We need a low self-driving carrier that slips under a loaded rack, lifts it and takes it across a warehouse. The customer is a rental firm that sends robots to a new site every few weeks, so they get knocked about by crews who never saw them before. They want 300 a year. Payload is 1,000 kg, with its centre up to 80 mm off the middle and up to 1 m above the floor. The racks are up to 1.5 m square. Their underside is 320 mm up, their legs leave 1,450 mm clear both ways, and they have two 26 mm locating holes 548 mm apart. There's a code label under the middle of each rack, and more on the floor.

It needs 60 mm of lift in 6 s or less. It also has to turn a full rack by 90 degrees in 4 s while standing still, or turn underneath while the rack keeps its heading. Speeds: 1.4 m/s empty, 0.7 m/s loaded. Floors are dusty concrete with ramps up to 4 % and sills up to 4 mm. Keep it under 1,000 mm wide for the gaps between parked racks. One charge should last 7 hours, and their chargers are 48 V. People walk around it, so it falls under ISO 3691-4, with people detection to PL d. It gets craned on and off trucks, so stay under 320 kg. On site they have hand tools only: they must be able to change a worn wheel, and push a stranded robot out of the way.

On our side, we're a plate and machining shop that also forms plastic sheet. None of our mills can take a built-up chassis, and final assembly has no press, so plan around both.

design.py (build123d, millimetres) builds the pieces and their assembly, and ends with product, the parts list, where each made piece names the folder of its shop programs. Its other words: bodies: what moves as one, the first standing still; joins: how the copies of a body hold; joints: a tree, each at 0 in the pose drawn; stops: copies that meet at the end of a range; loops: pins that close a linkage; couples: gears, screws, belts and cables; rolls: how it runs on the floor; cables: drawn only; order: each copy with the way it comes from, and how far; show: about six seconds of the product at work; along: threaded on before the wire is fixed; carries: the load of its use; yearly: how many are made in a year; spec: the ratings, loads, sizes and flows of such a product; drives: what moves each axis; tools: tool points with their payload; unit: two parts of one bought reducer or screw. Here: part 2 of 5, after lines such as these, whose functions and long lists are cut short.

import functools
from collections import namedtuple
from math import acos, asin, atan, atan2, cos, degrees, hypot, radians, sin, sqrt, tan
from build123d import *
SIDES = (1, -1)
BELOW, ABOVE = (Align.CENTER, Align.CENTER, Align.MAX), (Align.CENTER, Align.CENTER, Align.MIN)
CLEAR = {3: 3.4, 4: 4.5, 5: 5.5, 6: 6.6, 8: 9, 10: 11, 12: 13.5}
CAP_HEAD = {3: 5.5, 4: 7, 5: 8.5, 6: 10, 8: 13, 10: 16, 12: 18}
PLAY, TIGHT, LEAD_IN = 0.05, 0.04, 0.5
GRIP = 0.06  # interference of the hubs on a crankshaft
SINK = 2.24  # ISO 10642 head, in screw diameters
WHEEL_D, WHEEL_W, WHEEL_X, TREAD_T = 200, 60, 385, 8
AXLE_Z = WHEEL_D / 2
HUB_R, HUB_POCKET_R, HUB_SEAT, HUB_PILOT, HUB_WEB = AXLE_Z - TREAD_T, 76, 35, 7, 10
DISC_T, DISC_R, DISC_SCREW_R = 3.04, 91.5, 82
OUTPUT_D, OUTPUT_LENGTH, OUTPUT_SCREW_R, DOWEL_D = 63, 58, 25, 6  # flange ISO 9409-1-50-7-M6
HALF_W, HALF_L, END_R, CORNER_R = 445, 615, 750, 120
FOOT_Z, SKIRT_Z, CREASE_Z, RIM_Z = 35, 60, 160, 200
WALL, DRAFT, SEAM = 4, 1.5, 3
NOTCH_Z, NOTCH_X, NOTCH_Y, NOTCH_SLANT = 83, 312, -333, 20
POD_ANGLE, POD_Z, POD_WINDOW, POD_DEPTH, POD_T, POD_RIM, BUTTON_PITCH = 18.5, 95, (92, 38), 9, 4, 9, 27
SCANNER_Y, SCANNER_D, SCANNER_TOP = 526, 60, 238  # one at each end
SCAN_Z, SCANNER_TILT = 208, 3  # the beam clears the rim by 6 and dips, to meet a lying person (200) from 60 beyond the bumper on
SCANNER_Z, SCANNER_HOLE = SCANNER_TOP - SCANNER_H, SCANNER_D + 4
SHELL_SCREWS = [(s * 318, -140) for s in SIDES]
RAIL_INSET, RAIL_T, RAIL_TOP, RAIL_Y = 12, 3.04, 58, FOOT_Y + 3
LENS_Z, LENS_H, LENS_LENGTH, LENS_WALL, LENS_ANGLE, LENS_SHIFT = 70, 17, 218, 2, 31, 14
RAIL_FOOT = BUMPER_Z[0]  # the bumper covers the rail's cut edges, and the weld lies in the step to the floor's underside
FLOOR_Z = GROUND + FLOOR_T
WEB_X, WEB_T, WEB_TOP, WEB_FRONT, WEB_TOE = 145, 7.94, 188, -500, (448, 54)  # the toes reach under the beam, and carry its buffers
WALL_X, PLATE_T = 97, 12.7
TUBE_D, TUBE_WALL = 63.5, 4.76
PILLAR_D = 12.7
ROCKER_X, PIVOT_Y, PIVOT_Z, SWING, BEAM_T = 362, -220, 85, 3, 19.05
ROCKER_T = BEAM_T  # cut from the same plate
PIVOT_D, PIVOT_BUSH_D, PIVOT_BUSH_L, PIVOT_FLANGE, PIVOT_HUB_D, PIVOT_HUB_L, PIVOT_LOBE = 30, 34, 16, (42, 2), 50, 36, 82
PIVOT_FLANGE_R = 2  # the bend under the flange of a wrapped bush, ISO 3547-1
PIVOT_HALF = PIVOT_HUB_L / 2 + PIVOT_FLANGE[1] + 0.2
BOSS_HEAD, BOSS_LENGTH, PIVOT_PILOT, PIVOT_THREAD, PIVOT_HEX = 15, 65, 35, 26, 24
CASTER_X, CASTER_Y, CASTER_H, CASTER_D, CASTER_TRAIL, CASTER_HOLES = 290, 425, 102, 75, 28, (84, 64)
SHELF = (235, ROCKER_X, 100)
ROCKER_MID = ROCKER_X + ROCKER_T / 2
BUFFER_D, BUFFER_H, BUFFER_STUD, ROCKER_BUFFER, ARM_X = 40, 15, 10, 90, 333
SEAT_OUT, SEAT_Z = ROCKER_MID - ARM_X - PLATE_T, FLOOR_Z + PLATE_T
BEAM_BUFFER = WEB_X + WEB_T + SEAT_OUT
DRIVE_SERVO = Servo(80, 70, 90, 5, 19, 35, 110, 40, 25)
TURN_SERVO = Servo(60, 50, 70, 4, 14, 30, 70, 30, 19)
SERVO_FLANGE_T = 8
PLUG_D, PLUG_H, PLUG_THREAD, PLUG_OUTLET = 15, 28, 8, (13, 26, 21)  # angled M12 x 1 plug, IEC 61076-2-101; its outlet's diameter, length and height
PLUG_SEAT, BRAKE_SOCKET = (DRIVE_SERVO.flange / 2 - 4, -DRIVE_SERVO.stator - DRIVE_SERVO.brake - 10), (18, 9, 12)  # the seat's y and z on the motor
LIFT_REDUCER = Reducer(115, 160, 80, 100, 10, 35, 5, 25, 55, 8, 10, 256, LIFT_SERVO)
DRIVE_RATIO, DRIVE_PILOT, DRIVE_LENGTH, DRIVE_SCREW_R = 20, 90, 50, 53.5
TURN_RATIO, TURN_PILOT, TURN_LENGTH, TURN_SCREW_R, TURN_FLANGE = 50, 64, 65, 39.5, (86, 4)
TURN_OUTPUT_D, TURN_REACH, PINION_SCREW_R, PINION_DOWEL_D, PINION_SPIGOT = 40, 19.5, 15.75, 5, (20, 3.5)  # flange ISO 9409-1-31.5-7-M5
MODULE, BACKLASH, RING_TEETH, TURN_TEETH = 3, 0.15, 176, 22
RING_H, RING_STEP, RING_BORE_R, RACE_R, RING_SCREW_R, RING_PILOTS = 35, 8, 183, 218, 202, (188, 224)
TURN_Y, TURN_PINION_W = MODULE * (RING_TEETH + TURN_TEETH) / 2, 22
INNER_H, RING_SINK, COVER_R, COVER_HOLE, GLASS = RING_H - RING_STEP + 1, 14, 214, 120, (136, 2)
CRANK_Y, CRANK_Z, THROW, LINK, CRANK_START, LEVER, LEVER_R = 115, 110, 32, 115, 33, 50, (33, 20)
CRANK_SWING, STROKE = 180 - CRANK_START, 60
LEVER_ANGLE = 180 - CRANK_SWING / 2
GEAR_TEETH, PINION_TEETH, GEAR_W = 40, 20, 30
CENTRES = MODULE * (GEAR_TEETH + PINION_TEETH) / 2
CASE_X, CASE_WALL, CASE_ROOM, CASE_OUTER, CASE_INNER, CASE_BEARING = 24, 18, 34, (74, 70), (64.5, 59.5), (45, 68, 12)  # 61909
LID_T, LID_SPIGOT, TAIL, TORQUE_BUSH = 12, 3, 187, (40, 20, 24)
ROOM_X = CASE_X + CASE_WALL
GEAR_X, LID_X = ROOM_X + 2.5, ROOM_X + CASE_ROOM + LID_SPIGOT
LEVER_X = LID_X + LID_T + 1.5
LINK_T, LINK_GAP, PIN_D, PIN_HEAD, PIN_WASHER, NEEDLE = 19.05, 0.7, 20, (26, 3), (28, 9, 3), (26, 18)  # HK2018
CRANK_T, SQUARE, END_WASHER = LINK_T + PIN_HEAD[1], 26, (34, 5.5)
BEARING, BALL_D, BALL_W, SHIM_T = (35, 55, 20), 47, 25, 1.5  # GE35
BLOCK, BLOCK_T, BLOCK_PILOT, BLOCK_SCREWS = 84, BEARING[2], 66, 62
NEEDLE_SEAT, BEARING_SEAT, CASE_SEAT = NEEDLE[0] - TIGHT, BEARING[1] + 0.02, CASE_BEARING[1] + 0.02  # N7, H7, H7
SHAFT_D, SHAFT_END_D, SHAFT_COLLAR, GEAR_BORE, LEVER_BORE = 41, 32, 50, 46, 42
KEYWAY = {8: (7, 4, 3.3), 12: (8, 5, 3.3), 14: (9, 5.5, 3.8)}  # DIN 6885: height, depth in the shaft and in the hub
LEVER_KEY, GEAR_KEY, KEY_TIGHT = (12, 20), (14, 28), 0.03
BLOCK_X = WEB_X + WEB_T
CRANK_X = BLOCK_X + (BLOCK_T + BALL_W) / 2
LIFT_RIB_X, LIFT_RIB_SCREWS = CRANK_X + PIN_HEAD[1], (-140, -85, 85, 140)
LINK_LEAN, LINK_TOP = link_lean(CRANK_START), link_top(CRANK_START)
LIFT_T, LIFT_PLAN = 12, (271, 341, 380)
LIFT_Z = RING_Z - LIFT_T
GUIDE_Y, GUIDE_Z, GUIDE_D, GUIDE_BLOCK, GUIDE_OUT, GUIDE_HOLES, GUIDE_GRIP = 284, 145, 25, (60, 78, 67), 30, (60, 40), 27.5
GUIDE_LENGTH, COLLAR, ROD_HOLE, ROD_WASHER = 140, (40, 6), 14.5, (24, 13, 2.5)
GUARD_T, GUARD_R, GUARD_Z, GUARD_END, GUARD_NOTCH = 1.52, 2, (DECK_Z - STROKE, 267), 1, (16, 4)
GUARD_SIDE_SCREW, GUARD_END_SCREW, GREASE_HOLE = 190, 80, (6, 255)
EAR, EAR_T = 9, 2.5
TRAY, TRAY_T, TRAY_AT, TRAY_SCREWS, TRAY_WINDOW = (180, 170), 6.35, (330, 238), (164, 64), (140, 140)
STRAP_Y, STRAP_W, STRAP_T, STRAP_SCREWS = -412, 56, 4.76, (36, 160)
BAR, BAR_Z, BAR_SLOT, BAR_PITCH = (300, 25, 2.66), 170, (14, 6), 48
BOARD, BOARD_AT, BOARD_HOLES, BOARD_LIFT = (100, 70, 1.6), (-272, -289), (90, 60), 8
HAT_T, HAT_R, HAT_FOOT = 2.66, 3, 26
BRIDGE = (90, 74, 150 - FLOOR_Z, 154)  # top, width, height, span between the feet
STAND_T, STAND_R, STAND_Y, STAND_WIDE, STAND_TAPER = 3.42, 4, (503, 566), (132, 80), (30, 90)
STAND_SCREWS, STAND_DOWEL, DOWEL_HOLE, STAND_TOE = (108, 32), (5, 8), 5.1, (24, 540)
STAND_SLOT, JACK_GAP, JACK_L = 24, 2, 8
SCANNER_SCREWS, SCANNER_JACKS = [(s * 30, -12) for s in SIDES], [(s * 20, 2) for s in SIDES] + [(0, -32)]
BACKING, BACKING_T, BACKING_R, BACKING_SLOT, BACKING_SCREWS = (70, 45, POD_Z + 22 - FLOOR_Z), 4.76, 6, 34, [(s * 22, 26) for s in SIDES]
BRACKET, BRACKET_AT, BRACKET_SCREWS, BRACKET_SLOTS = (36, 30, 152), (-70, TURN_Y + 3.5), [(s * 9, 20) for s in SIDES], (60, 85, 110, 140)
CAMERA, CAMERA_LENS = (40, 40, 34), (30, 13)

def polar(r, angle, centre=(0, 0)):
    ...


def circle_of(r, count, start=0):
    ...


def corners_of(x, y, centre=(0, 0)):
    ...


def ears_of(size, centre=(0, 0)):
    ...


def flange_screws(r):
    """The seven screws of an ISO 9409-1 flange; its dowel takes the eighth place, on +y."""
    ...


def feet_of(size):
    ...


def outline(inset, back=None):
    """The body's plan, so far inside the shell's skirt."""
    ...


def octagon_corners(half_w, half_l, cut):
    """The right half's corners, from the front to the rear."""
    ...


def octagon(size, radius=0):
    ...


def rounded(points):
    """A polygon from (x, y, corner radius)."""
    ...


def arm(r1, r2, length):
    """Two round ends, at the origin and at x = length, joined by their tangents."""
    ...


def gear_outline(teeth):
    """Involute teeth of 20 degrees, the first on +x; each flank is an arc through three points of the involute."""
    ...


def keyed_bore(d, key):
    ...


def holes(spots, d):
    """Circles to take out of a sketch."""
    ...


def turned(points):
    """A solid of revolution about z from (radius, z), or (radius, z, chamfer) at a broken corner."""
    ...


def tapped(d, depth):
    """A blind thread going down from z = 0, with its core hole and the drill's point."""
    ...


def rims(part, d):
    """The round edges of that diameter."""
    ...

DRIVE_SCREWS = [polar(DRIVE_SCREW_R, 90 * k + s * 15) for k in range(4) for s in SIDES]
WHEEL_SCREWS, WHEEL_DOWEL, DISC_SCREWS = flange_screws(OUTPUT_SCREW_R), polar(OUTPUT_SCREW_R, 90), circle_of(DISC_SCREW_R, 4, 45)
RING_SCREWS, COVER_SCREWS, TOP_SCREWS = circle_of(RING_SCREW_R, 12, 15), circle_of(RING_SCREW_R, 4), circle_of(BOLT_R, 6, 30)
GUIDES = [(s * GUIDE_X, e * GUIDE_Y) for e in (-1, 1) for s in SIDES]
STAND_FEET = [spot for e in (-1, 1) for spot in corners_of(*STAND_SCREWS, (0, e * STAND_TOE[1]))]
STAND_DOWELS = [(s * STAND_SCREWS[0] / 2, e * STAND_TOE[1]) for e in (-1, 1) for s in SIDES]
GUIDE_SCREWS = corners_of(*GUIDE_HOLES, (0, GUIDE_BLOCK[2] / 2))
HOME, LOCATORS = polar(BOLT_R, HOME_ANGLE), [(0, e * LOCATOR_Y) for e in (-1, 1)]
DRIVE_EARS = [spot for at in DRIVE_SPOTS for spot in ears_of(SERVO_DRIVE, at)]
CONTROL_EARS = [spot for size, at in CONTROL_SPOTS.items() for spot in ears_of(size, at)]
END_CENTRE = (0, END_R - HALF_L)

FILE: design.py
def make_buffer_seat():
    """It lies on the floor, with its -x edge against a stop arm or a web's toe."""
    r = BUFFER_D / 2
    with BuildPart() as seat:
        with BuildSketch():
            add(rounded([(-SEAT_OUT, -r, 0), (r, -r, 8), (r, r, 8), (-SEAT_OUT, r, 0)]))
            Circle(4, mode=Mode.SUBTRACT)
        extrude(amount=PLATE_T)
    return seat.part


TUBE_HALF = ROCKER_MID - PIVOT_HALF - BOSS_HEAD


def make_cross_tube():
    with BuildPart() as tube:
        with BuildSketch():
            Circle(TUBE_D / 2)
            Circle(TUBE_D / 2 - TUBE_WALL, mode=Mode.SUBTRACT)
        extrude(amount=TUBE_HALF, both=True)
    return tube.part


def make_pivot_boss():
    head, spigot, bore = TUBE_D / 2, TUBE_D / 2 - TUBE_WALL - 0.15, PIVOT_D / 2
    with BuildPart() as boss:
        add(turned([(bore, 0, LEAD_IN), (head, 0, 1), (head, -BOSS_HEAD), (spigot, -BOSS_HEAD), (spigot, -BOSS_LENGTH, 1),
                    (10, -BOSS_LENGTH), (10, -PIVOT_PILOT), (bore, -PIVOT_PILOT)]))
    return boss.part


RAIL_RISE = (NOTCH_Y + 8, NOTCH_X - 8, NOTCH_Z + 5)
LIGHT_LEAD = (-378, 6)  # the lead leaves from the strip's back


def make_rail():
    """Rolled round the floor's edge; it carries the bumper, and rises behind each light, where it also backs the shell."""
    y, x, z = RAIL_RISE
    with BuildPart() as rail:
        with BuildSketch(Plane.XY.offset(RAIL_FOOT)):
            add(outline(RAIL_INSET, -RAIL_Y))
            add(outline(RAIL_INSET + RAIL_T), mode=Mode.SUBTRACT)
        extrude(amount=z - RAIL_FOOT)
        with BuildSketch(Plane.XY.offset(RAIL_TOP)):
            Rectangle(2 * HALF_W, -2 * y)
            Polygon(END_CENTRE, *[polar(2 * END_R, s * degrees(asin(x / END_R)) - 90, END_CENTRE) for s in (-1, 1)], align=None)
        extrude(amount=z, mode=Mode.SUBTRACT)
        with BuildSketch(Plane.YZ):
            add(holes([(LIGHT_LEAD[0], LENS_Z)], LIGHT_LEAD[1]))
        extrude(amount=HALF_W, both=True, mode=Mode.SUBTRACT)
    return rail.part


PILLAR_H, PILLAR_THREAD = RIM_Z - WALL - FLOOR_Z, 14


def make_pillar():
    with BuildPart() as pillar:
        Cylinder(PILLAR_D / 2, PILLAR_H, align=ABOVE)
        chamfer(rims(pillar, PILLAR_D), LEAD_IN)
        with Locations(Pos(0, 0, PILLAR_H), Rot(180, 0, 0)):
            add(tapped(5, PILLAR_THREAD), mode=Mode.SUBTRACT)
        with Locations(Plane.YZ * Pos(0, BAR_Z - FLOOR_Z)):  # for a harness bar
            Hole(2)
    return pillar.part


# ---------------------------------------------------------------- suspension and wheels

def sill(buffer):
    """Height of a rocker's lower edge, so that it meets its buffers at the end of its swing."""
    return PIVOT_Z - (PIVOT_Z - SEAT_Z - BUFFER_H) * cos(radians(SWING)) + (buffer + BUFFER_D / 2) * sin(radians(SWING))


def make_rocker():
    """Drawn in (y, z). Its caster stands inboard of it, and twists it between shelf and pivot."""
    low, nose = sill(ROCKER_BUFFER), -CASTER_Y - SHELF[2] / 2 - 5
    with BuildPart() as rocker:
        with BuildSketch():
            add(rounded([(0, low, 0), (0, 158, 0), (PIVOT_Y, 150, 200), (nose, 128, 8), (nose, 92, 8), (-385, 92, 30), (-335, low, 15)]))
            add(holes([(0, AXLE_Z)], 132) + holes([(PIVOT_Y, PIVOT_Z)], PIVOT_LOBE))
            with Locations((0, AXLE_Z)):
                Circle(DRIVE_PILOT / 2, mode=Mode.SUBTRACT)
                add(holes(DRIVE_SCREWS, 6), mode=Mode.SUBTRACT)
            add(holes([(PIVOT_Y, PIVOT_Z)], PIVOT_HUB_D + 0.3) + holes([(-120, 108)], 50) + holes([(-295, 102)], 40), mode=Mode.SUBTRACT)
        extrude(amount=ROCKER_T)
    return rocker.part


def make_beam():
    """Drawn in (x, z). It is solid near the hub, where a caster that meets a sill bends it rearward."""
    low, seat = sill(BEAM_BUFFER), CASTER_H + PLATE_T
    right = [(206, low, 4), (206, 90, 10), (SHELF[0] - 8, seat, 6), (SHELF[1] - 10, seat, 0), (SHELF[1] - 10, 135, 8), (200, 160, 60)]
    with BuildPart() as beam:
        with BuildSketch():
            add([rounded(right + [(-x, z, r) for x, z, r in right[::-1]])] + holes([(0, PIVOT_Z)], PIVOT_LOBE))
            add(holes([(0, PIVOT_Z)], PIVOT_HUB_D + 0.3) + holes([(s * 160, 114) for s in SIDES], 40), mode=Mode.SUBTRACT)
        extrude(amount=BEAM_T)
    return beam.part


def make_caster_shelf():
    inner, outer, wide = SHELF[0] - CASTER_X, SHELF[1] - CASTER_X, SHELF[2] / 2
    with BuildPart() as shelf:
        with BuildSketch():
            add(rounded([(inner, -wide, 10), (outer, -wide, 2), (outer, wide, 2), (inner, wide, 10)]))
            add(holes(corners_of(*CASTER_HOLES), 10), mode=Mode.SUBTRACT)
        extrude(amount=PLATE_T)
    return shelf.part


def make_pivot_hub():
    """The mouths of its bore clear the bend under each bush's flange, so that the flanges lie on its faces."""
    with BuildPart() as hub:
        Cylinder(PIVOT_HUB_D / 2, PIVOT_HUB_L)
        Hole(PIVOT_BUSH_D / 2)
        chamfer(rims(hub, PIVOT_HUB_D), LEAD_IN)
        chamfer(rims(hub, PIVOT_BUSH_D), PIVOT_FLANGE_R)
    return hub.part


PIVOT_JOURNAL, PIVOT_SHANK, PIVOT_HEAD, PIVOT_RELIEF = PIVOT_D - 0.03, 2 * PIVOT_HALF + PIVOT_PILOT, (44, 5, 15), (16.4, 5)


def pivot_pin_blank(neck):
    r, end, (head, _, high) = PIVOT_JOURNAL / 2, -PIVOT_SHANK, PIVOT_HEAD
    relief = [(neck / 2, end), (neck / 2, end - PIVOT_RELIEF[1]), (10, end - PIVOT_RELIEF[1])] if neck < 20 else [(10, end)]
    return turned([(0, high), (head / 2, high), (head / 2, 0), (r, 0), (r, end, LEAD_IN), *relief, (10, end - PIVOT_THREAD, 1.5), (0, end - PIVOT_THREAD)])


def make_pivot_pin():
    """A shoulder screw M20: its journal seats in the boss, and its head takes the thrust."""
    head, flange, high = PIVOT_HEAD
    with BuildPart() as pin:
        add(pivot_pin_blank(PIVOT_RELIEF[0]))
        with BuildSketch(Plane.XY.offset(flange)):
            Circle(head)
            RegularPolygon(PIVOT_HEX / 2, 6, major_radius=False, mode=Mode.SUBTRACT)
        extrude(amount=high - flange, mode=Mode.SUBTRACT)
    return pin.part


def make_wheel_hub():
    """Hollow on its inner side, where it stands over the reducer's bearings."""
    seat, web, back = OUTPUT_D / 2, HUB_SEAT + HUB_WEB, HUB_SEAT - HUB_PILOT
    with BuildPart() as hub:
        add(turned([(seat, back, LEAD_IN), (HUB_POCKET_R, back), (HUB_POCKET_R, 0, LEAD_IN), (HUB_R, 0), (HUB_R, WHEEL_W), (HUB_POCKET_R, WHEEL_W, LEAD_IN),
                    (HUB_POCKET_R, web), (15, web), (15, HUB_SEAT), (seat, HUB_SEAT)]))
        with Locations(WHEEL_SCREWS):
            Hole(CLEAR[6] / 2)
        with Locations(WHEEL_DOWEL):
            Hole(DOWEL_D / 2)
        with Locations([(x, y, WHEEL_W) for x, y in DISC_SCREWS]):
            add(tapped(3, 9), mode=Mode.SUBTRACT)
    return hub.part


def make_tread():
    with BuildPart() as tread:
        Cylinder(WHEEL_D / 2, WHEEL_W, align=ABOVE)
        fillet(rims(tread, WHEEL_D), 4)
        Hole(HUB_R)
    return tread.part


def make_wheel_disc():
    with BuildPart() as disc:
        Cylinder(DISC_R, DISC_T, align=ABOVE)
        with Locations([(x, y, DISC_T) for x, y in DISC_SCREWS]):
            CounterSinkHole(CLEAR[3] / 2, SINK * 3 / 2, counter_sink_angle=90)
    return disc.part


# ---------------------------------------------------------------- lift

SHAFT_HALF, SHAFT_THREAD = CRANK_X + CRANK_T - END_WASHER[1] - 0.3, 22
JOURNAL_X, JOURNAL_STEP = CRANK_X - BALL_W, CRANK_X - 0.3
CASE_JOURNAL, JOURNAL = CASE_BEARING[0] + 0.01, BEARING[0] - 0.01  # k5, and h6 for a ring that is clamped
SHAFT_STEPS = [(CASE_JOURNAL, ROOM_X - CASE_BEARING[2] - 1, ROOM_X), (SHAFT_COLLAR, ROOM_X, GEAR_X), (GEAR_BORE + GRIP, GEAR_X, ROOM_X + CASE_ROOM - 0.5),
               (CASE_JOURNAL, ROOM_X + CASE_ROOM - 0.5, LEVER_X), (LEVER_BORE + GRIP, LEVER_X, LEVER_X + CRANK_T)]  # diameter, from, to
KEYSEATS = [(GEAR_BORE, GEAR_X + GEAR_W / 2, GEAR_KEY), (LEVER_BORE, LEVER_X + CRANK_T / 2, LEVER_KEY)]


def crankshaft_blank():
    body, journal, end = SHAFT_D / 2, JOURNAL / 2, SHAFT_END_D / 2
    ends = [(body, JOURNAL_X), (journal, JOURNAL_X), (journal, JOURNAL_STEP, LEAD_IN), (end, JOURNAL_STEP), (end, SHAFT_HALF, 1), (0, SHAFT_HALF)]
    middle = [(body, SHAFT_STEPS[0][1])] + [(d / 2, z) for d, *between in SHAFT_STEPS for z in between] + [(body, SHAFT_STEPS[-1][2])]
    return turned([(r, -z, *c) for r, z, *c in ends[::-1]] + middle + ends)


def make_crankshaft():
    """One piece for both places: the front one leaves the seats of gear and gear case empty. The cranks slide onto its square ends."""
    with BuildPart() as shaft:
        add(crankshaft_blank())
        for d, z, (wide, long) in KEYSEATS:
            with BuildSketch(Plane.YZ.offset(d / 2 - KEYWAY[wide][1])):
                with Locations((0, z)):
                    SlotOverall(long, wide - KEY_TIGHT, rotation=90)
            extrude(amount=10, mode=Mode.SUBTRACT)
        for end in (Plane.XY, -Plane.XY):
            with BuildSketch(end.offset(JOURNAL_STEP)):
                Circle(SHAFT_D / 2)
                Rectangle(SQUARE - PLAY, SQUARE - PLAY, mode=Mode.SUBTRACT)
            extrude(amount=CRANK_T, mode=Mode.SUBTRACT)
            with Locations(end.offset(SHAFT_HALF)):
                add(tapped(8, SHAFT_THREAD), mode=Mode.SUBTRACT)
    return shaft.part


SQUARE_R, PIN_SINK, WASHER_SINK = 3.5, PIN_HEAD[0] + 1, END_WASHER[0] + 1


def pin_seat(high):
    """The hole for a link pin, whose head is sunk into the face at z = 0."""
    r, head = PIN_D / 2, PIN_SINK / 2
    return turned([(0, 0), (head, 0), (head, PIN_HEAD[1]), (r + LEAD_IN, PIN_HEAD[1]), (r, PIN_HEAD[1] + LEAD_IN), (r, high), (0, high)])


def make_crank():
    """Its z points outward. The end washer is sunk, because the link passes over it."""
    with BuildPart() as crank:
        with BuildSketch():
            add(arm(28, 19, THROW), rotation=180)
            RectangleRounded(SQUARE, SQUARE, SQUARE_R, mode=Mode.SUBTRACT)
        extrude(amount=CRANK_T)
        with Locations((0, 0, CRANK_T)):
            Cylinder(WASHER_SINK / 2, END_WASHER[1], align=BELOW, mode=Mode.SUBTRACT)
        with Locations((-THROW, 0)):
            add(pin_seat(CRANK_T), mode=Mode.SUBTRACT)
    return crank.part


def make_end_washer():
    """Its screw clamps a crank and a bearing's inner ring against the crankshaft's shoulder."""
    (d, high), r, sink = END_WASHER, CLEAR[8] / 2, SINK * 8 / 2
    with BuildPart() as washer:
        add(turned([(r, 0), (d / 2, 0), (d / 2, high, LEAD_IN), (sink, high), (r, high - sink + r)]))
    return washer.part


LEVER_PIN = polar(LEVER, LEVER_ANGLE)


def make_lever():
    with BuildPart() as lever:
        with BuildSketch():
            add(arm(*LEVER_R, LEVER), rotation=LEVER_ANGLE)
            Circle(LEVER_BORE / 2, mode=Mode.SUBTRACT)
        extrude(amount=CRANK_T)
        chamfer(rims(lever, LEVER_BORE).sort_by(Axis.Z)[0], LEAD_IN)
        extrude(keyed_bore(LEVER_BORE, LEVER_KEY[0]), amount=CRANK_T, mode=Mode.SUBTRACT)
        with Locations(LEVER_PIN):
            add(pin_seat(CRANK_T), mode=Mode.SUBTRACT)
    return lever.part


# A gear's blank is its bore, and its steps as (diameter, from, to); the step of the tip diameter takes the teeth.
tip_d = lambda teeth: MODULE * (teeth + 2)
GEAR_HUB, PINION_L = ROOM_X + CASE_ROOM - GEAR_X, CASE_ROOM + 2 * CASE_BEARING[2]
PINION_FACE = (CASE_BEARING[2] + 2, CASE_BEARING[2] + 3 + GEAR_W)
GEAR_STEPS = [(tip_d(GEAR_TEETH), 0, GEAR_W), (SHAFT_COLLAR + 2, GEAR_W, GEAR_HUB)]
PINION_STEPS = [(CASE_JOURNAL, 0, CASE_BEARING[2]), (SHAFT_COLLAR, CASE_BEARING[2], PINION_FACE[0]), (tip_d(PINION_TEETH), *PINION_FACE),
                (SHAFT_COLLAR, PINION_FACE[1], PINION_L - CASE_BEARING[2]), (CASE_JOURNAL, PINION_L - CASE_BEARING[2], PINION_L)]
TURN_STEPS = [(PINION_SPIGOT[0] - PLAY, -PINION_SPIGOT[1], 0), (tip_d(TURN_TEETH), 0, TURN_PINION_W)]


def gear_blank(bore, steps):
    """An end that is a seat or a spigot has a lead-in."""
    outside, widest = [(d / 2, z) for d, *between in steps for z in between], max(steps)[0] / 2
    for k in (0, -1):
        outside[k] += (LEAD_IN,) * (outside[k][0] < widest)
    return turned([(bore / 2, steps[0][1], LEAD_IN), *outside, (bore / 2, steps[-1][2], LEAD_IN)])


def gear(teeth, bore, steps):
    tip, low, high = max(steps)
    with BuildPart(mode=Mode.PRIVATE) as part:
        add(gear_blank(bore, [(d if d < tip else tip - 4.6 * MODULE, *between) for d, *between in steps]))
        with BuildSketch(Plane.XY.offset(low)):
            add(gear_outline(teeth))
            Circle(bore / 2 + 2, mode=Mode.SUBTRACT)
        extrude(amount=high - low)
    return part.part


def make_lift_gear():
    with BuildPart() as part:
        add(gear(GEAR_TEETH, GEAR_BORE, GEAR_STEPS))
        extrude(keyed_bore(GEAR_BORE, GEAR_KEY[0]), amount=GEAR_HUB, mode=Mode.SUBTRACT)
    return part.part


def make_lift_pinion():
    """It runs in its own two bearings, so that the reducer's shaft in its bore passes on torque only."""
    with BuildPart() as pinion:
        add(gear(PINION_TEETH, LIFT_REDUCER.shaft, PINION_STEPS))
        extrude(keyed_bore(LIFT_REDUCER.shaft, LIFT_REDUCER.key), amount=PINION_L, mode=Mode.SUBTRACT)
    return pinion.part


# The gear case rides on the rear crankshaft, and its tail takes the torque; so the gears' centres owe nothing to the welded frame.
# It is packed for life with 150 g of EP grease, and its lid is laid on with flange sealant.
CASE_H, CASE_AXES, CASE_BORE, CASE_FLOAT, PILOT_DEPTH = LID_X - CASE_X, [(0, 0), (CENTRES, 0)], 60, 0.3, 3.5
LIFT_SCREWS, LIFT_SINK, LID_THREAD = [(CENTRES + x, y) for x, y in circle_of(LIFT_REDUCER.circle / 2, 4, 45)], (17.5, 10), 15
LID_SCREWS = [polar((outer + inner) / 2, start + 60 * k, at) for outer, inner, at, start in zip(CASE_OUTER, CASE_INNER, CASE_AXES, (90, -90)) for k in range(4)]


def make_gear_case():
    """The reducer lies on its face at z = 0; the crankshaft is at the origin, the pinion toward +x."""
    with BuildPart() as case:
        extrude(arm(*CASE_OUTER, CENTRES), amount=CASE_H)
        extrude(Pos(0, 0, CASE_WALL) * arm(*CASE_INNER, CENTRES), amount=CASE_H, mode=Mode.SUBTRACT)
        with Locations([(x, y, CASE_WALL) for x, y in CASE_AXES]):
            CounterBoreHole(CASE_BORE / 2, CASE_SEAT / 2, CASE_BEARING[2])
        with Locations(CASE_AXES[1]):
            Cylinder(LIFT_REDUCER.pilot / 2, PILOT_DEPTH, align=ABOVE, mode=Mode.SUBTRACT)
        chamfer([*rims(case, CASE_SEAT).group_by(Axis.Z)[-1], rims(case, LIFT_REDUCER.pilot).sort_by(Axis.Z)[0]], LEAD_IN)
        with Locations([(x, y, CASE_WALL) for x, y in LIFT_SCREWS]):
            CounterBoreHole(CLEAR[10] / 2, LIFT_SINK[0] / 2, LIFT_SINK[1])
        with Locations([(x, y, CASE_H) for x, y in LID_SCREWS]):
            add(tapped(5, LID_THREAD), mode=Mode.SUBTRACT)
    return case.part


def lid_outline():
    gear_end, pinion_end = (r + 2 for r in CASE_OUTER)
    return (arm(gear_end, pinion_end, CENTRES) + Pos(CENTRES, 0) * arm(pinion_end, TORQUE_BUSH[0] / 2 + 10, TAIL - CENTRES)).face()


def lid_spigot():
    return arm(*(r - PLAY / 2 for r in CASE_INNER), CENTRES)


def make_case_lid():
    with BuildPart() as lid:
        extrude(lid_outline(), amount=LID_T)
        extrude(lid_spigot(), amount=-LID_SPIGOT)
        with Locations([Pos(x, y, -LID_SPIGOT) * Rot(180, 0, 0) for x, y in CASE_AXES]):
            CounterBoreHole(CASE_BORE / 2, CASE_SEAT / 2, CASE_BEARING[2] + CASE_FLOAT)
        with Locations((TAIL, 0)):
            Hole(TORQUE_BUSH[0] / 2)
        chamfer([*rims(lid, CASE_SEAT).group_by(Axis.Z)[0], rims(lid, TORQUE_BUSH[0]).sort_by(Axis.Z)[-1]], LEAD_IN)
        with Locations([(x, y, LID_T) for x, y in LID_SCREWS]):
            CounterSinkHole(CLEAR[5] / 2, SINK * 5 / 2, counter_sink_angle=90)
    return lid.part


def make_link():
    with BuildPart() as link:
        with BuildSketch():
            SlotCenterPoint((LINK / 2, 0), (0, 0), 38)
            add(holes([(0, 0), (LINK, 0)], NEEDLE_SEAT), mode=Mode.SUBTRACT)
        extrude(amount=LINK_T)
        chamfer(rims(link, NEEDLE_SEAT), LEAD_IN)
    return link.part


def make_coupling_rod():
    """Arched, to pass over the crankshafts: it is still 3.5 clear of them at the lift's stops. The load pulls it, so its underside runs into the eyes without a corner."""
    slant, hollow, back = 90 - CRANK_SWING / 2, (SHAFT_D + 11) / 2, 36
    (along, up), eye = polar(LEVER, slant), LEVER - hollow
    (ax, ay), (bx, by), (cx, cy) = (CRANK_Y - along, hollow - up), polar(eye, 180 + slant, (CRANK_Y, 0)), polar(eye, 45, (CRANK_Y, 0))
    with BuildPart() as rod:
        with BuildSketch():
            with BuildLine():
                Line((-ax, ay), (ax, ay))
                for s in SIDES:
                    RadiusArc((s * ax, ay), (s * bx, by), s * hollow)
                    ThreePointArc((s * bx, by), (s * CRANK_Y, -eye), (s * cx, cy))
                FilletPolyline((cx, cy), (cx + cy - back, back), (back - cx - cy, back), (-cx, cy), radius=30)
            make_face()
            add(holes([(s * CRANK_Y, 0) for s in SIDES], NEEDLE_SEAT), mode=Mode.SUBTRACT)
        extrude(amount=LINK_T)
        chamfer(rims(rod, NEEDLE_SEAT), LEAD_IN)
    return rod.part


PIN_SIZES, PIN_JOURNAL = (PIN_D - 0.03, PIN_D + TIGHT), LINK_T + 2 * LINK_GAP


def make_link_pin():
    """Its journal stands on z = 0. It is pressed in from the back up to its head, on the bench; the link slides on, and a washer and screw keep it there.
    The thread lies in the soft shank."""
    r, seat, head, bore = PIN_SIZES[0] / 2, PIN_SIZES[1] / 2, PIN_HEAD[0] / 2, CLEAR[8] / 2
    with BuildPart() as pin:
        add(turned([(4, -CRANK_T), (head, -CRANK_T, LEAD_IN), (head, -LINK_T), (seat, -LINK_T), (seat, 0), (r, 0), (r, PIN_JOURNAL, 1), (bore, PIN_JOURNAL), (bore, 0), (4, 0)]))
    return pin.part


BLOCK_SPIGOT, BLOCK_BORE, BLOCK_SINK, BLOCK_DEPTH = 7, 48, (14, 8), BEARING[2] + SHIM_T


def make_bearing_block():
    """On the +x side the outer ring is bonded in against a shim, and locates the shaft; on the other side it floats by the shim's thickness."""
    with BuildPart() as block:
        with BuildSketch():
            RectangleRounded(BLOCK, BLOCK, 8)
        extrude(amount=BLOCK_T)
        Cylinder((BLOCK_PILOT - PLAY) / 2, BLOCK_SPIGOT, align=BELOW)
        with Locations((0, 0, BLOCK_T)):
            CounterBoreHole(BLOCK_BORE / 2, BEARING_SEAT / 2, BLOCK_DEPTH)
            with Locations(corners_of(BLOCK_SCREWS, BLOCK_SCREWS)):
                CounterBoreHole(CLEAR[8] / 2, BLOCK_SINK[0] / 2, BLOCK_SINK[1])
        chamfer([rims(block, BEARING_SEAT).sort_by(Axis.Z)[-1], rims(block, BLOCK_PILOT - PLAY).sort_by(Axis.Z)[0]], LEAD_IN)
    return block.part


def ring(outer, bore, high):
    with BuildPart() as part:
        Cylinder(outer / 2, high, align=ABOVE)
        Hole(bore / 2)
    return part.part


GUIDE_ROD_D, GUIDE_THREAD = GUIDE_D - PLAY, 20


def make_guide_rod():
    """Its collar's face is at z = 0. It floats in an oversize hole of the lift plate, and its screw is tightened last, with the lift lowered."""
    r, collar, under = GUIDE_ROD_D / 2, COLLAR[0] / 2, -COLLAR[1]
    with BuildPart() as rod:
        add(turned([(0, 0), (collar, 0, LEAD_IN), (collar, under), (r, under), (r, -GUIDE_LENGTH, 1.5), (0, -GUIDE_LENGTH)]))
        add(tapped(12, GUIDE_THREAD), mode=Mode.SUBTRACT)
    return rod.part


GUARD_HOLES = ([((s * LIFT_PLAN[0], e * GUARD_SIDE_SCREW), (s, 0)) for s in SIDES for e in SIDES]
               + [((s * GUARD_END_SCREW, e * LIFT_PLAN[1]), (0, e)) for s in SIDES for e in SIDES])


RING_SEAT, RIB_SINK, TURN_SCREWS = 2 * RING_PILOTS[0] + 0.1, 18.5, circle_of(TURN_SCREW_R, 8, 22.5)
RIB_BOLTS = [(s * (LIFT_RIB_X + LINK_T / 2), y) for s in SIDES for y in LIFT_RIB_SCREWS]
BRACKET_BOLTS = [(BRACKET_AT[0] + x, BRACKET_AT[1] + y) for x, y in BRACKET_SCREWS]


def make_lift_plate():
    """Nothing is welded to it. The links come and go through its two long slots."""
    with BuildPart() as plate:
        with BuildSketch():
            add(octagon(LIFT_PLAN, 4))
            Circle(RING_SEAT / 2, mode=Mode.SUBTRACT)
            with Locations((0, TURN_Y)):
                Circle(TURN_PILOT / 2, mode=Mode.SUBTRACT)
                add(holes(TURN_SCREWS, 4), mode=Mode.SUBTRACT)
            with Locations(corners_of(224, 540)):
                RectangleRounded(66, 66, 12, mode=Mode.SUBTRACT)
            with Locations([(s * 241, 0) for s in SIDES]):
                SlotOverall(340, 34, rotation=90, mode=Mode.SUBTRACT)
            add(holes(RING_SCREWS, 10) + holes(GUIDES, ROD_HOLE) + holes(BRACKET_BOLTS, 4) + holes([HOME], 12), mode=Mode.SUBTRACT)
        extrude(amount=LIFT_T)
        with Locations([(x, y, LIFT_T) for x, y in RIB_BOLTS]):
            CounterSinkHole(CLEAR[8] / 2, RIB_SINK / 2, counter_sink_angle=90)
        with Locations([Plane((*at, LIFT_T / 2), z_dir=(*out, 0)) for at, out in GUARD_HOLES]):
            add(tapped(4, 9), mode=Mode.SUBTRACT)
    return plate.part


RIB_THREAD = 16


def lift_rib_outline(top):
    right = [(CRANK_Y + 42, top, 0), (CRANK_Y + 42, LIFT_Z - 16, 8), (CRANK_Y + 18, LINK_TOP - 20, 14), (CRANK_Y - 18, LINK_TOP - 20, 14), (CRANK_Y - 48, LIFT_Z - 24, 20)]
    return rounded(right + [(-y, z, r) for y, z, r in right[::-1]])


def make_lift_rib():
    """Drawn in (y, z); it is bolted under the lift plate."""
    with BuildPart() as rib:
        with BuildSketch():
            add(lift_rib_outline(LIFT_Z))
            add(holes([(e * CRANK_Y, LINK_TOP) for e in SIDES], PIN_D), mode=Mode.SUBTRACT)
        extrude(amount=LINK_T)
        chamfer(rims(rib, PIN_D), LEAD_IN)
        with Locations([Pos(y, LIFT_Z, LINK_T / 2) * Rot(-90, 0, 0) for y in LIFT_RIB_SCREWS]):
            add(tapped(8, RIB_THREAD), mode=Mode.SUBTRACT)
    return rib.part


# ---------------------------------------------------------------- turntable

PINION_SCREWS, PINION_DOWEL, PINION_SINK, PINION_BORE = flange_screws(PINION_SCREW_R), polar(PINION_SCREW_R, 90), (9.5, 8), 10


def make_turn_pinion():
    """It is bolted and dowelled to its reducer's output flange."""
    with BuildPart() as pinion:
        add(gear(TURN_TEETH, PINION_BORE, TURN_STEPS))
        with Locations([(x, y, TURN_PINION_W) for x, y in PINION_SCREWS]):
            CounterBoreHole(CLEAR[5] / 2, PINION_SINK[0] / 2, PINION_SINK[1])
        with Locations(PINION_DOWEL):
            Hole(PINION_DOWEL_D / 2)
    return pinion.part


def make_centre_cover():
    with BuildPart() as cover:
        with BuildSketch():
            Circle(COVER_R)
            add(holes([(0, 0)], COVER_HOLE) + holes(COVER_SCREWS, CLEAR[4]), mode=Mode.SUBTRACT)
        extrude(amount=GUARD_T)
    return cover.part


def folded(points, t, r):
    """The edge view of a strip whose inner face runs through points, turning left or right at radius r; the metal lies to the right."""
    ways = [(Vector(*b) - Vector(*a)).normalized() for a, b in zip(points, points[1:])]
    near, far = [], []
    for point, a, b in zip(points, ways[:1] + ways, ways + ways[-1:]):
        turn, right = a.cross(b).Z, (a + b).cross(Vector(0, 0, 1)) / (1 + a.dot(b))
        radii = (0, 0) if abs(turn) < 1e-6 else (r, r + t) if turn > 0 else (r + t, r)
        near.append((*point, radii[0]))
        far.append((point[0] + t * right.X, point[1] + t * right.Y, radii[1]))
    return rounded(near + far[::-1])


GUARD_LINE = [(GUARD_END, -LIFT_PLAN[1]), *octagon_corners(*LIFT_PLAN), (GUARD_END, LIFT_PLAN[1])]


def make_gear_guard():
    """Half of the black skirt round the ring and its pinion. Raised, it still reaches down to the deck, so that no finger gets under its edge.
    The ring's teeth are given open-gear grease through the small hole in its side."""
    low, high = GUARD_Z
    with BuildPart() as guard:
        extrude(Pos(0, 0, low) * folded(GUARD_LINE, GUARD_T, GUARD_R), amount=high - low)
        with Locations([Plane((*at, LIFT_Z + LIFT_T / 2), z_dir=(*out, 0)) for at, out in GUARD_HOLES[:2] + GUARD_HOLES[4:6]]):
            Cylinder(CLEAR[4] / 2, 10, mode=Mode.SUBTRACT)
        with Locations(Plane.YZ * Pos(0, GREASE_HOLE[1], LIFT_PLAN[0])):
            Cylinder(GREASE_HOLE[0] / 2, 10, mode=Mode.SUBTRACT)
    return guard.part


# ---------------------------------------------------------------- brackets, trays and board

def hat_line(size):
    """The upper face of a hat bracket, in (x, z), from left to right."""
    top, high, foot = size[0] / 2, size[2], size[3] / 2
    return [(-foot - HAT_FOOT, HAT_T), (-foot, HAT_T), (-top, high), (top, high), (foot, HAT_T), (foot + HAT_FOOT, HAT_T)]


def hat(size, top_holes):
    with BuildPart() as part:
        extrude(Plane.XZ * folded(hat_line(size), HAT_T, HAT_R), amount=size[1] / 2, both=True)
        for spots, d in [(feet_of(size), CLEAR[4])] + top_holes:
            with Locations(spots):
                Hole(d / 2)
    return part.part


BRIDGE_HOLES = [(ears_of(CAMERA) + [(y, x) for x, y in ears_of(CAMERA)], CLEAR[4])]


def make_camera_bridge():
    return hat(BRIDGE, BRIDGE_HOLES)


SCANNER_AT = Pos(0, -SCANNER_Y, RIM_Z) * Rot(SCANNER_TILT, 0, 0) * Pos(0, 0, SCANNER_Z - RIM_Z)  # the middle of the front scanner's base
STAND_AT = SCANNER_AT * Pos(0, 0, -JACK_GAP)

stand_top = lambda y: (y, STAND_AT.position.Z + (y - STAND_AT.position.Y) * tan(radians(SCANNER_TILT)))
STAND_LINE = [stand_top(-STAND_Y[1]), stand_top(-STAND_Y[0]), (-STAND_Y[0], FLOOR_Z), (-STAND_Y[1], FLOOR_Z)]  # its outer face, in (y, z)
STAND_GAP = (STAND_WIDE[0] - 2 * STAND_TOE[0], STAND_Y[1] - STAND_Y[0] - 16)


def make_scanner_stand():
    """Drawn in the front one's place. It comes off with its scanner when the battery is changed, and two dowels put it back as it was.
    Two screws draw the scanner down on three set screws, which trim its beam by a degree each way, against a gauge 2 m off. The slot passes the breaker's shaft."""
    (foot, head), (low, high) = (w / 2 for w in STAND_WIDE), (FLOOR_Z + z for z in STAND_TAPER)
    right = [(foot, FLOOR_Z, 0), (foot, low, 0), (head, high, 0), (head, RIM_Z, 0)]
    with BuildPart() as stand:
        extrude(Plane.YZ * folded(STAND_LINE, STAND_T, STAND_R), amount=foot, both=True)
        extrude(Plane.XZ * rounded(right + [(-x, z, r) for x, z, r in right[::-1]]), amount=HALF_L, mode=Mode.INTERSECT)
        with BuildSketch(Plane.XY.offset(FLOOR_Z)):
            with Locations((0, -STAND_Y[1])):
                RectangleRounded(STAND_GAP[0], 2 * STAND_GAP[1], 5)
            add(holes(STAND_FEET[:4], CLEAR[4]) + holes(STAND_DOWELS[:2], STAND_DOWEL[0]))
        extrude(amount=STAND_T, mode=Mode.SUBTRACT)
        with BuildSketch(Plane.XZ):
            SlotCenterPoint((0, 0), (0, POD_Z), STAND_SLOT)
        extrude(amount=HALF_L, mode=Mode.SUBTRACT)
        for spots, d in ((SCANNER_SCREWS, CLEAR[4]), (SCANNER_JACKS, 4)):
            with Locations(STAND_AT), Locations(spots):
                Cylinder(d / 2, 4 * STAND_T, mode=Mode.SUBTRACT)
    return stand.part


BACKING_LINE = [(BACKING[1], 0), (0, 0), (0, BACKING[2])]  # its outer face, in (y, z)


def make_stop_backing():
    """A fork on the floor behind a stop button's recess: it takes a kick, which would otherwise pull at the recess's glue."""
    with BuildPart() as backing:
        extrude(Plane.YZ * folded(BACKING_LINE, BACKING_T, BACKING_R), amount=BACKING[0] / 2, both=True)
        with BuildSketch(Plane.XZ):
            SlotCenterPoint((0, BACKING[2]), (0, POD_Z - FLOOR_Z), BACKING_SLOT)
        extrude(amount=-BACKING_T, mode=Mode.SUBTRACT)
        with Locations(BACKING_SCREWS):
            Hole(CLEAR[6] / 2)
    return backing.part


BRACKET_LINE, BRACKET_SLOT = [(0, -BRACKET[2]), (0, 0), (BRACKET[1], 0)], (24, 5)  # its outer face, in (y, z)


def make_lead_bracket():
    """It hangs under the lift plate. The lift frame's three leads are tied through its slots, so that only their loops bend."""
    with BuildPart() as bracket:
        extrude(Plane.YZ * folded(BRACKET_LINE, HAT_T, HAT_R), amount=BRACKET[0] / 2, both=True)
        with BuildSketch(Plane.XZ):
            with Locations([(0, -z) for z in BRACKET_SLOTS]):
                SlotOverall(*BRACKET_SLOT)
        extrude(amount=-HAT_T, mode=Mode.SUBTRACT)
        with Locations(BRACKET_SCREWS):
            Hole(CLEAR[4] / 2)
    return bracket.part


STRAP_BOLTS = corners_of(2 * WEB_X + WEB_T, STRAP_SCREWS[0]) + [(s * STRAP_SCREWS[1] / 2, 0) for s in SIDES]


def make_battery_strap():
    with BuildPart() as strap:
        with BuildSketch():
            RectangleRounded(2 * BLOCK_X + 12, STRAP_W, 6)
            add(holes(STRAP_BOLTS, CLEAR[4]), mode=Mode.SUBTRACT)
        extrude(amount=STRAP_T)
    return strap.part


BAR_SCREWS = [(s * SHELL_SCREWS[0][1], 0) for s in SIDES]


def make_harness_bar():
    """It stands on edge between two pillars; the harness is tied through its slots."""
    with BuildPart() as bar:
        with BuildSketch():
            RectangleRounded(*BAR[:2], 6)
            with GridLocations(BAR_PITCH, 0, 6, 1):
                SlotOverall(*BAR_SLOT, mode=Mode.SUBTRACT)
            add(holes(BAR_SCREWS, CLEAR[4]), mode=Mode.SUBTRACT)
        extrude(amount=BAR[2])
    return bar.part


def tray(ears):
    with BuildPart() as part:
        with BuildSketch():
            RectangleRounded(*TRAY, 8)
            add(holes(ears, 4) + holes(corners_of(*TRAY_SCREWS), CLEAR[4]), mode=Mode.SUBTRACT)
        extrude(amount=TRAY_T)
    return part.part


def make_drive_tray():
    return tray(DRIVE_EARS)


def make_control_tray():
    return tray(CONTROL_EARS)


def make_interface_board():
    with BuildPart() as board:
        with BuildSketch():
            Rectangle(*BOARD[:2])
            add(holes(corners_of(*BOARD_HOLES), 3.2), mode=Mode.SUBTRACT)
        extrude(amount=BOARD[2])
    return board.part


# ---------------------------------------------------------------- bought parts: outer sizes and mountings, their insides

def screw(standard, d, length):
    """ISO 4762 cap, ISO 7380 button or ISO 10642 countersunk socket screw."""
    r, tip = d / 2, min(0.12 * d, 0.6)
    shank = [(0, -length), (r, -length, tip)]
    head = {"ISO4762": [(r, 0), (CAP_HEAD[d] / 2, 0), (CAP_HEAD[d] / 2, d, 0.08 * d), (0, d)],
            "ISO7380": [(r, 0), (0.95 * d, 0), (0.95 * d, 0.1 * d), (0.75 * d, 0.36 * d), (0.42 * d, 0.55 * d), (0, 0.55 * d)],
            "ISO10642": [(r, -0.62 * d), (1.12 * d, 0), (0, 0)]}[standard]
    with BuildPart() as part:
        add(turned(shank + head))
        with BuildSketch(Plane.XY.offset(head[-1][1])):
            RegularPolygon((0.4 if standard == "ISO4762" else 0.3) * d, 6, major_radius=False)
        extrude(amount=-0.4 * d, mode=Mode.SUBTRACT)
    return part.part


def hexagon_bolt(d, length, flats, high):
    with BuildPart() as part:
        add(turned([(0, -length), (d / 2, -length, 0.6), (d / 2, 0), (0, 0)]))
        with BuildSketch():
            RegularPolygon(flats / 2, 6, major_radius=False)
        extrude(amount=high)
    return part.part


def set_screw(d, length):
    """ISO 4026; its top face is at z = 0."""
    with BuildPart() as part:
        add(turned([(0, -length), (d / 2, -length, 0.12 * d), (d / 2, 0), (0, 0)]))
        with BuildSketch():
            RegularPolygon(d / 4, 6, major_radius=False)
        extrude(amount=-0.5 * d, mode=Mode.SUBTRACT)
    return part.part


def make_dowel():
    r, long = STAND_DOWEL[0] / 2, STAND_DOWEL[1]
    with BuildPart() as part:
        add(turned([(0, 0), (r, 0, LEAD_IN), (r, long, LEAD_IN), (0, long)]))
    return part.part


def make_pivot_bush():
    """The flange stands on z = 0, the shank is pressed in below."""
    r, out, (flange, high), end = PIVOT_D / 2, (PIVOT_BUSH_D + TIGHT) / 2, PIVOT_FLANGE, PIVOT_FLANGE[1] - PIVOT_BUSH_L
    with BuildPart() as bush:
        add(turned([(r, high, LEAD_IN), (flange / 2, high), (flange / 2, 0), (out, 0), (out, end, LEAD_IN), (r, end, LEAD_IN)]))
        fillet(rims(bush, 2 * out).sort_by(Axis.Z)[-1], PIVOT_FLANGE_R)
    return bush.part


def make_bearing_outer():
    with BuildPart() as part:
        Cylinder(BEARING[1] / 2, BEARING[2])
        Sphere(BALL_D / 2 + PLAY, mode=Mode.SUBTRACT)
    return part.part


def make_bearing_inner():
    with BuildPart() as part:
        Cylinder(BALL_D, BALL_W)
        Sphere(BALL_D / 2, mode=Mode.INTERSECT)
        Hole(BEARING[0] / 2)
    return part.part


def case_bearing_ring(outer):
    """One ring of a ball bearing, with the row of balls as a bead on the inner one."""
    bore, outside, wide = CASE_BEARING
    race, face = (bore + outside) / 4 - 2 + PLAY * outer, (outside if outer else bore) / 2
    with BuildPart() as part:
        add(turned([(face, 0), (race, 0), (race, wide / 2 - 3), (race + 3, wide / 2), (race, wide / 2 + 3), (race, wide), (face, wide)]))
    return part.part


def make_torque_bush():
    d, long, sleeve = TORQUE_BUSH
    with BuildPart() as part:
        Cylinder((d + TIGHT) / 2, long)
        Cylinder(11, sleeve)
        Hole(CLEAR[12] / 2)
    return part.part


def make_guide_block():
    """Its liner rocks by half a degree, so the webs need no machining. The bore is on z; the face that lies on the web looks to -x."""
    deep, wide, high = GUIDE_BLOCK
    with BuildPart() as block:
        with Locations((deep / 2 - GUIDE_OUT, 0)):
            Box(deep, wide, high, align=ABOVE)
        with Locations([(GUIDE_GRIP - GUIDE_OUT, s * wide / 2) for s in SIDES]):
            Box(deep, wide - GUIDE_HOLES[0] + 15, high, align=(Align.MIN, Align.CENTER, Align.MIN), mode=Mode.SUBTRACT)
        Hole(GUIDE_D / 2)
        chamfer(rims(block, GUIDE_D), 1)
        with Locations(Plane.YZ), Locations(GUIDE_SCREWS):
            Hole(CLEAR[8] / 2)
    return block.part


def servo_screws(size):
    return circle_of(size.circle / 2, 4, 45)


def servo_section(size, shrink=0):
    """A servo's body: its corners are cut back to clear the flange screws."""
    with BuildSketch(mode=Mode.PRIVATE) as sketch:
        Rectangle(size.flange - shrink, size.flange - shrink)
        Rectangle(size.circle - 11 - shrink, size.circle - 11 - shrink, rotation=45, mode=Mode.INTERSECT)
    return sketch.face()


def servo_stator(size):
    """The flange's face is at z = 0 and the shaft points to +z; the sockets are on +y."""
    with BuildPart() as part:
        with BuildSketch():
            RectangleRounded(size.flange, size.flange, 5)
            add(holes(servo_screws(size), CLEAR[size.screw]), mode=Mode.SUBTRACT)
        extrude(amount=-SERVO_FLANGE_T)
        extrude(servo_section(size), amount=-size.stator)
        Cylinder((size.pilot - PLAY) / 2, 3, align=ABOVE)
        with Locations((0, size.flange / 2 + 6, 14 - size.stator)):
            Box(22, 12, 20)
        Hole((size.shaft + PLAY) / 2)
        with Locations((0, 0, -14)):
            Cylinder(0.28 * size.flange, size.stator - 24, align=BELOW, mode=Mode.SUBTRACT)
    return part.part


def servo_rotor(size):
    with BuildPart() as part:
        with Locations((0, 0, size.reach)):
            Cylinder(size.shaft / 2, size.reach + size.stator + size.brake + 6, align=BELOW)
        with Locations((0, 0, -14.1)):
            Cylinder(0.28 * size.flange - 0.5, size.stator - 24.2, align=BELOW)
        with Locations((size.shaft / 2, 0, size.reach)):  # key
            Box(4, 5, size.reach - 8, align=BELOW)
    return part.part


BRAKE_SOCKET_AT = (0, DRIVE_SERVO.flange / 2 + BRAKE_SOCKET[1] / 2 - 1, -DRIVE_SERVO.stator - 14)


def servo_brake(size):
    with BuildPart() as part:
        extrude(Pos(0, 0, -size.stator) * servo_section(size, 1), amount=-size.brake)
        with Locations((0, 0, -size.stator)):
            Hole(size.shaft / 2 + 0.5)
    return part.part


def make_drive_brake():
    """It has a socket of its own, so that it opens without the motor's drive."""
    with BuildPart() as part:
        add(servo_brake(DRIVE_SERVO))
        with Locations(BRAKE_SOCKET_AT):
            Box(*BRAKE_SOCKET)
    return part.part


def encoder_can(size):
    with BuildPart(mode=Mode.PRIVATE) as part:
        with Locations((0, 0, -size.stator - size.brake)):
            Cylinder(size.flange / 2 - 6, size.encoder, align=BELOW)
            Cylinder(size.shaft / 2 + 0.5, 8, align=BELOW, mode=Mode.SUBTRACT)
    return part.part


def servo_encoder(size):
    with BuildPart() as part:
        add(encoder_can(size))
        with Locations((0, size.flange / 2 - 5, -size.stator - size.brake - 8)):
            Box(16, 10, 12)
    return part.part


def make_drive_encoder():
    with BuildPart() as part:
        add(encoder_can(DRIVE_SERVO))
        with Locations(Pos(0, *PLUG_SEAT) * Rot(-90, 0, 0)):
            Cylinder(PLUG_D / 2, 4, align=BELOW)
            Cylinder(6, PLUG_THREAD, align=ABOVE)
    return part.part


def make_encoder_plug():
    """Its coupling nut stands on z = 0, and its two leads leave toward +x."""
    d, long, high = PLUG_OUTLET
    with BuildPart() as part:
        add(turned([(6, 0), (PLUG_D / 2, 0), (PLUG_D / 2, PLUG_H, 2), (0, PLUG_H), (0, PLUG_THREAD + 0.5), (6, PLUG_THREAD + 0.5)]))
        with Locations(Pos(0, 0, high) * Rot(0, 90, 0)):
            Cylinder(d / 2, long, align=ABOVE)
    return part.part


def motor_adapter(servo, length):
    """The square flange at a reducer's back, and the room for its input."""
    with BuildPart(mode=Mode.PRIVATE) as flange:
        with BuildSketch(Plane.XY.offset(-length)):
            RectangleRounded(servo.flange, servo.flange, 5)
        extrude(amount=14)
    with BuildPart(mode=Mode.PRIVATE) as room:
        with Locations((0, 0, -length)):
            Cylinder(servo.pilot / 2, 4, align=ABOVE)
            Cylinder(servo.shaft / 2 + 6 + PLAY, servo.reach + 4, align=ABOVE)
            with Locations(servo_screws(servo)):
                Cylinder(servo.screw / 2, 12, align=ABOVE)
    return flange.part, room.part


def reducer_input(servo, length, carrier):
    """The keyed hub and the sun shaft, which reaches into the planet carrier at z = carrier."""
    r, start, end = servo.shaft / 2, 5 - length, servo.reach - length
    with BuildPart() as part:
        add(turned([(r, start), (r + 6, start), (r + 6, end + 3.9), (5, end + 3.9), (5, carrier + 7), (0, carrier + 7), (0, end), (r, end)]))
        with Locations((r, 0, end)):
            Box(4.4, 5, servo.reach, align=BELOW, mode=Mode.SUBTRACT)
    return part.part


def reducer_case(size):
    """A planetary reducer with a keyed shaft; its mounting face is at z = 0."""
    flange, room = motor_adapter(size.servo, size.length)
    with BuildPart() as part:
        Cylinder(size.d / 2, size.length - 14, align=BELOW)
        Cylinder((size.pilot - PLAY) / 2, 3, align=ABOVE)
        add(flange)
        add(room, mode=Mode.SUBTRACT)
        Hole(5.5)
        Cylinder((size.collar + PLAY) / 2, 50, mode=Mode.SUBTRACT)
        with Locations((0, 0, -20)):
            Cylinder(0.3 * size.d, 10, align=BELOW, mode=Mode.SUBTRACT)
        with Locations(circle_of(size.circle / 2, 4, 45)):
            Cylinder(size.screw / 2, 2 * size.screw, align=BELOW, mode=Mode.SUBTRACT)
    return part.part


def reducer_output(size):
    r, collar, carrier, (high, deep, _) = (size.shaft - 0.02) / 2, size.collar / 2, 0.3 * size.d - 0.5, KEYWAY[size.key]
    with BuildPart() as part:
        add(turned([(0, -22.5), (5.2, -22.5), (5.2, -29.9), (carrier, -29.9), (carrier, -20.1), (collar, -20.1), (collar, size.shoulder), (r, size.shoulder), (r, size.reach, LEAD_IN), (0, size.reach)]))
        with BuildSketch(Plane.YZ.offset(r - deep)):
            with Locations((0, (size.shoulder + size.reach) / 2)):
                SlotOverall(size.reach - size.shoulder - 5, size.key, rotation=90)
        extrude(amount=high)
        with Locations((0, 0, size.reach)):
            Cylinder(size.end_screw / 2, 2.4 * size.end_screw, align=BELOW, mode=Mode.SUBTRACT)
    return part.part


def make_drive_reducer():
    """A planetary wheel reducer with a flange output; its mounting face is at z = 0, and its nose reaches into the wheel."""
    flange, room = motor_adapter(DRIVE_SERVO, DRIVE_LENGTH)
    pilot, bore, nose = (DRIVE_PILOT - PLAY) / 2, OUTPUT_D / 2, OUTPUT_LENGTH - 10
    with BuildPart() as part:
        add(turned([(5.5, -36), (44, -36), (44, -8), (60, -8), (60, 0), (pilot, 0), (pilot, nose, LEAD_IN), (bore, nose), (bore, 6), (38, 6), (38, -6), (5.5, -6)]))
        add(flange)
        add(room, mode=Mode.SUBTRACT)
        with Locations(DRIVE_SCREWS):
            Cylinder(CLEAR[6] / 2, 8, align=BELOW, mode=Mode.SUBTRACT)
    return part.part


def make_drive_output():
    r = (OUTPUT_D - PLAY) / 2
    with BuildPart() as part:
        add(turned([(0, 1.5), (5.2, 1.5), (5.2, -5.9), (37.5, -5.9), (37.5, 5.9), (r, 5.9), (r, OUTPUT_LENGTH, LEAD_IN), (0, OUTPUT_LENGTH)]))
        with Locations([(x, y, OUTPUT_LENGTH) for x, y in WHEEL_SCREWS]):
            Cylinder(3, 13, align=BELOW, mode=Mode.SUBTRACT)
        with Locations((*WHEEL_DOWEL, OUTPUT_LENGTH)):
            add(turned([(0, 0), ((DOWEL_D - PLAY) / 2, 0), ((DOWEL_D - PLAY) / 2, 8, LEAD_IN), (0, 8)]))
    return part.part


def make_turn_reducer():
    """A planetary reducer with a flange output; its mounting face is at z = 0."""
    flange, room = motor_adapter(TURN_SERVO, TURN_LENGTH)
    pilot, bore, (d, t), back = (TURN_PILOT - PLAY) / 2, TURN_OUTPUT_D / 2, TURN_FLANGE, 14 - TURN_LENGTH
    with BuildPart() as part:
        add(turned([(5.5, back), (35, back), (35, -t), (d / 2, -t), (d / 2, 0), (pilot, 0), (pilot, 7, LEAD_IN), (bore, 7), (bore, 0), (26, 0), (26, -12), (5.5, -12)]))
        add(flange)
        add(room, mode=Mode.SUBTRACT)
        with Locations(TURN_SCREWS):
            Cylinder(CLEAR[4] / 2, t, align=BELOW, mode=Mode.SUBTRACT)
    return part.part


def make_turn_output():
    r, seat, floor, dowel = (TURN_OUTPUT_D - PLAY) / 2, PINION_SPIGOT[0] / 2, TURN_REACH - PINION_SPIGOT[1] - 0.5, (PINION_DOWEL_D - PLAY) / 2
    with BuildPart() as part:
        add(turned([(0, -4.5), (5.2, -4.5), (5.2, -11.9), (25.5, -11.9), (25.5, -0.1), (r, -0.1), (r, TURN_REACH, LEAD_IN), (seat, TURN_REACH), (seat, floor), (0, floor)]))
        with Locations([(x, y, TURN_REACH) for x, y in PINION_SCREWS]):
            Cylinder(2.5, 8, align=BELOW, mode=Mode.SUBTRACT)
        with Locations((*PINION_DOWEL, TURN_REACH)):
            add(turned([(0, 0), (dowel, 0), (dowel, 6, LEAD_IN), (0, 6)]))
    return part.part


CASTER_PLATE_T = 6


def make_caster_plate():
    """The caster's parts stand on the floor, round the swivel's axis."""
    with BuildPart() as part:
        with BuildSketch(Plane.XY.offset(CASTER_H)):
            RectangleRounded(CASTER_HOLES[0] + 22, CASTER_HOLES[1] + 22, 9)
            add(holes(corners_of(*CASTER_HOLES), CLEAR[10]), mode=Mode.SUBTRACT)
        extrude(amount=-CASTER_PLATE_T)
        top = CASTER_H - CASTER_PLATE_T
        add(turned([(0, top), (14, top), (14, top - 7), (22, top - 7), (22, top - 12), (0, top - 12)]))
    return part.part


def make_caster_fork():
    top = CASTER_H - CASTER_PLATE_T - 0.05
    with BuildPart() as part:
        add(turned([(14.05, top), (35, top), (35, top - 17, 2), (0, top - 17), (0, top - 12.1), (22.1, top - 12.1), (22.1, top - 6.9), (14.05, top - 6.9)]))
        with BuildSketch(Plane.YZ):
            add(rounded([(-28, top - 16, 0), (CASTER_TRAIL - 10, 20, 12), (CASTER_TRAIL + 17, 20, 12), (CASTER_TRAIL + 17, 50, 12), (30, top - 16, 0)]))
            add(holes([(CASTER_TRAIL, CASTER_D / 2)], 12 + PLAY), mode=Mode.SUBTRACT)
        extrude(amount=5.9, both=True)
    return part.part


def make_caster_wheels():
    r = CASTER_D / 2
    half = [(6, 6), (r, 6, 2), (r, 30, 2), (24, 30), (24, 27), (10, 27), (10, 30), (0, 30)]
    with BuildPart() as part:
        add(turned([(a, -b, *c) for a, b, *c in half[::-1]] + half))
    return part.part


def make_buffer():
    """Polyurethane between two steel discs; it stands on z = 0, with its stud below."""
    r = BUFFER_D / 2
    with BuildPart() as part:
        add(turned([(0, -BUFFER_STUD), (4, -BUFFER_STUD, 0.6), (4, 0), (r, 0), (r, 2), (r - 1, 2), (r - 1, BUFFER_H - 3), (r, BUFFER_H - 3), (r, BUFFER_H), (0, BUFFER_H)]))
    return part.part


def make_key(size):
    """A parallel key lying along y."""
    wide, long = size
    with BuildPart() as part:
        with BuildSketch():
            SlotOverall(long, wide, rotation=90)
        extrude(amount=KEYWAY[wide][0])
    return part.part


def make_inner_ring():
    """The slewing ring's fixed race, with its row of balls as a bead."""
    top, pilot, mid = INNER_H, RING_PILOTS[0], RING_H / 2
    with BuildPart() as part:
        add(turned([(RING_BORE_R, -3), (pilot, -3, LEAD_IN), (pilot, 0), (RACE_R, 0), (RACE_R, mid - 6), (RACE_R + 6, mid), (RACE_R, mid + 6), (RACE_R, top), (RING_BORE_R, top)]))
        with Locations([(x, y, top) for x, y in RING_SCREWS]):
            CounterBoreHole(CLEAR[10] / 2, 8.75, RING_SINK)
        with Locations([(x, y, top) for x, y in COVER_SCREWS]):
            Cylinder(2, 9, align=BELOW, mode=Mode.SUBTRACT)
    return part.part


def make_outer_ring():
    race, pilot, mid = RACE_R + 0.1, RING_PILOTS[1], RING_H / 2
    with BuildPart() as part:
        extrude(Pos(0, 0, RING_STEP) * gear_outline(RING_TEETH), amount=RING_H - RING_STEP)
        add(turned([(race, RING_H), (pilot, RING_H), (pilot, RING_H + 3, LEAD_IN), (race, RING_H + 3)]))
        add(turned([(0, 0), (race, 0), (race, mid - 6), (race + 6, mid), (race, mid + 6), (race, RING_H + 3), (0, RING_H + 3)]), mode=Mode.SUBTRACT)
        with Locations(TOP_SCREWS):
            Hole(6)
        with Locations((*HOME, RING_STEP)):
            Cylinder(4, 15, align=ABOVE, mode=Mode.SUBTRACT)
    return part.part


def eared(size):
    """A box that stands on z = 0, with a screw ear at each end."""
    with BuildPart(mode=Mode.PRIVATE) as part:
        with BuildSketch():
            RectangleRounded(size[0] + 2 * EAR + 12, 14, 4)
            add(holes(ears_of(size), CLEAR[4]), mode=Mode.SUBTRACT)
        extrude(amount=EAR_T)
        with BuildSketch():
            RectangleRounded(*size[:2], 3)
        extrude(amount=size[2])
    return part.part
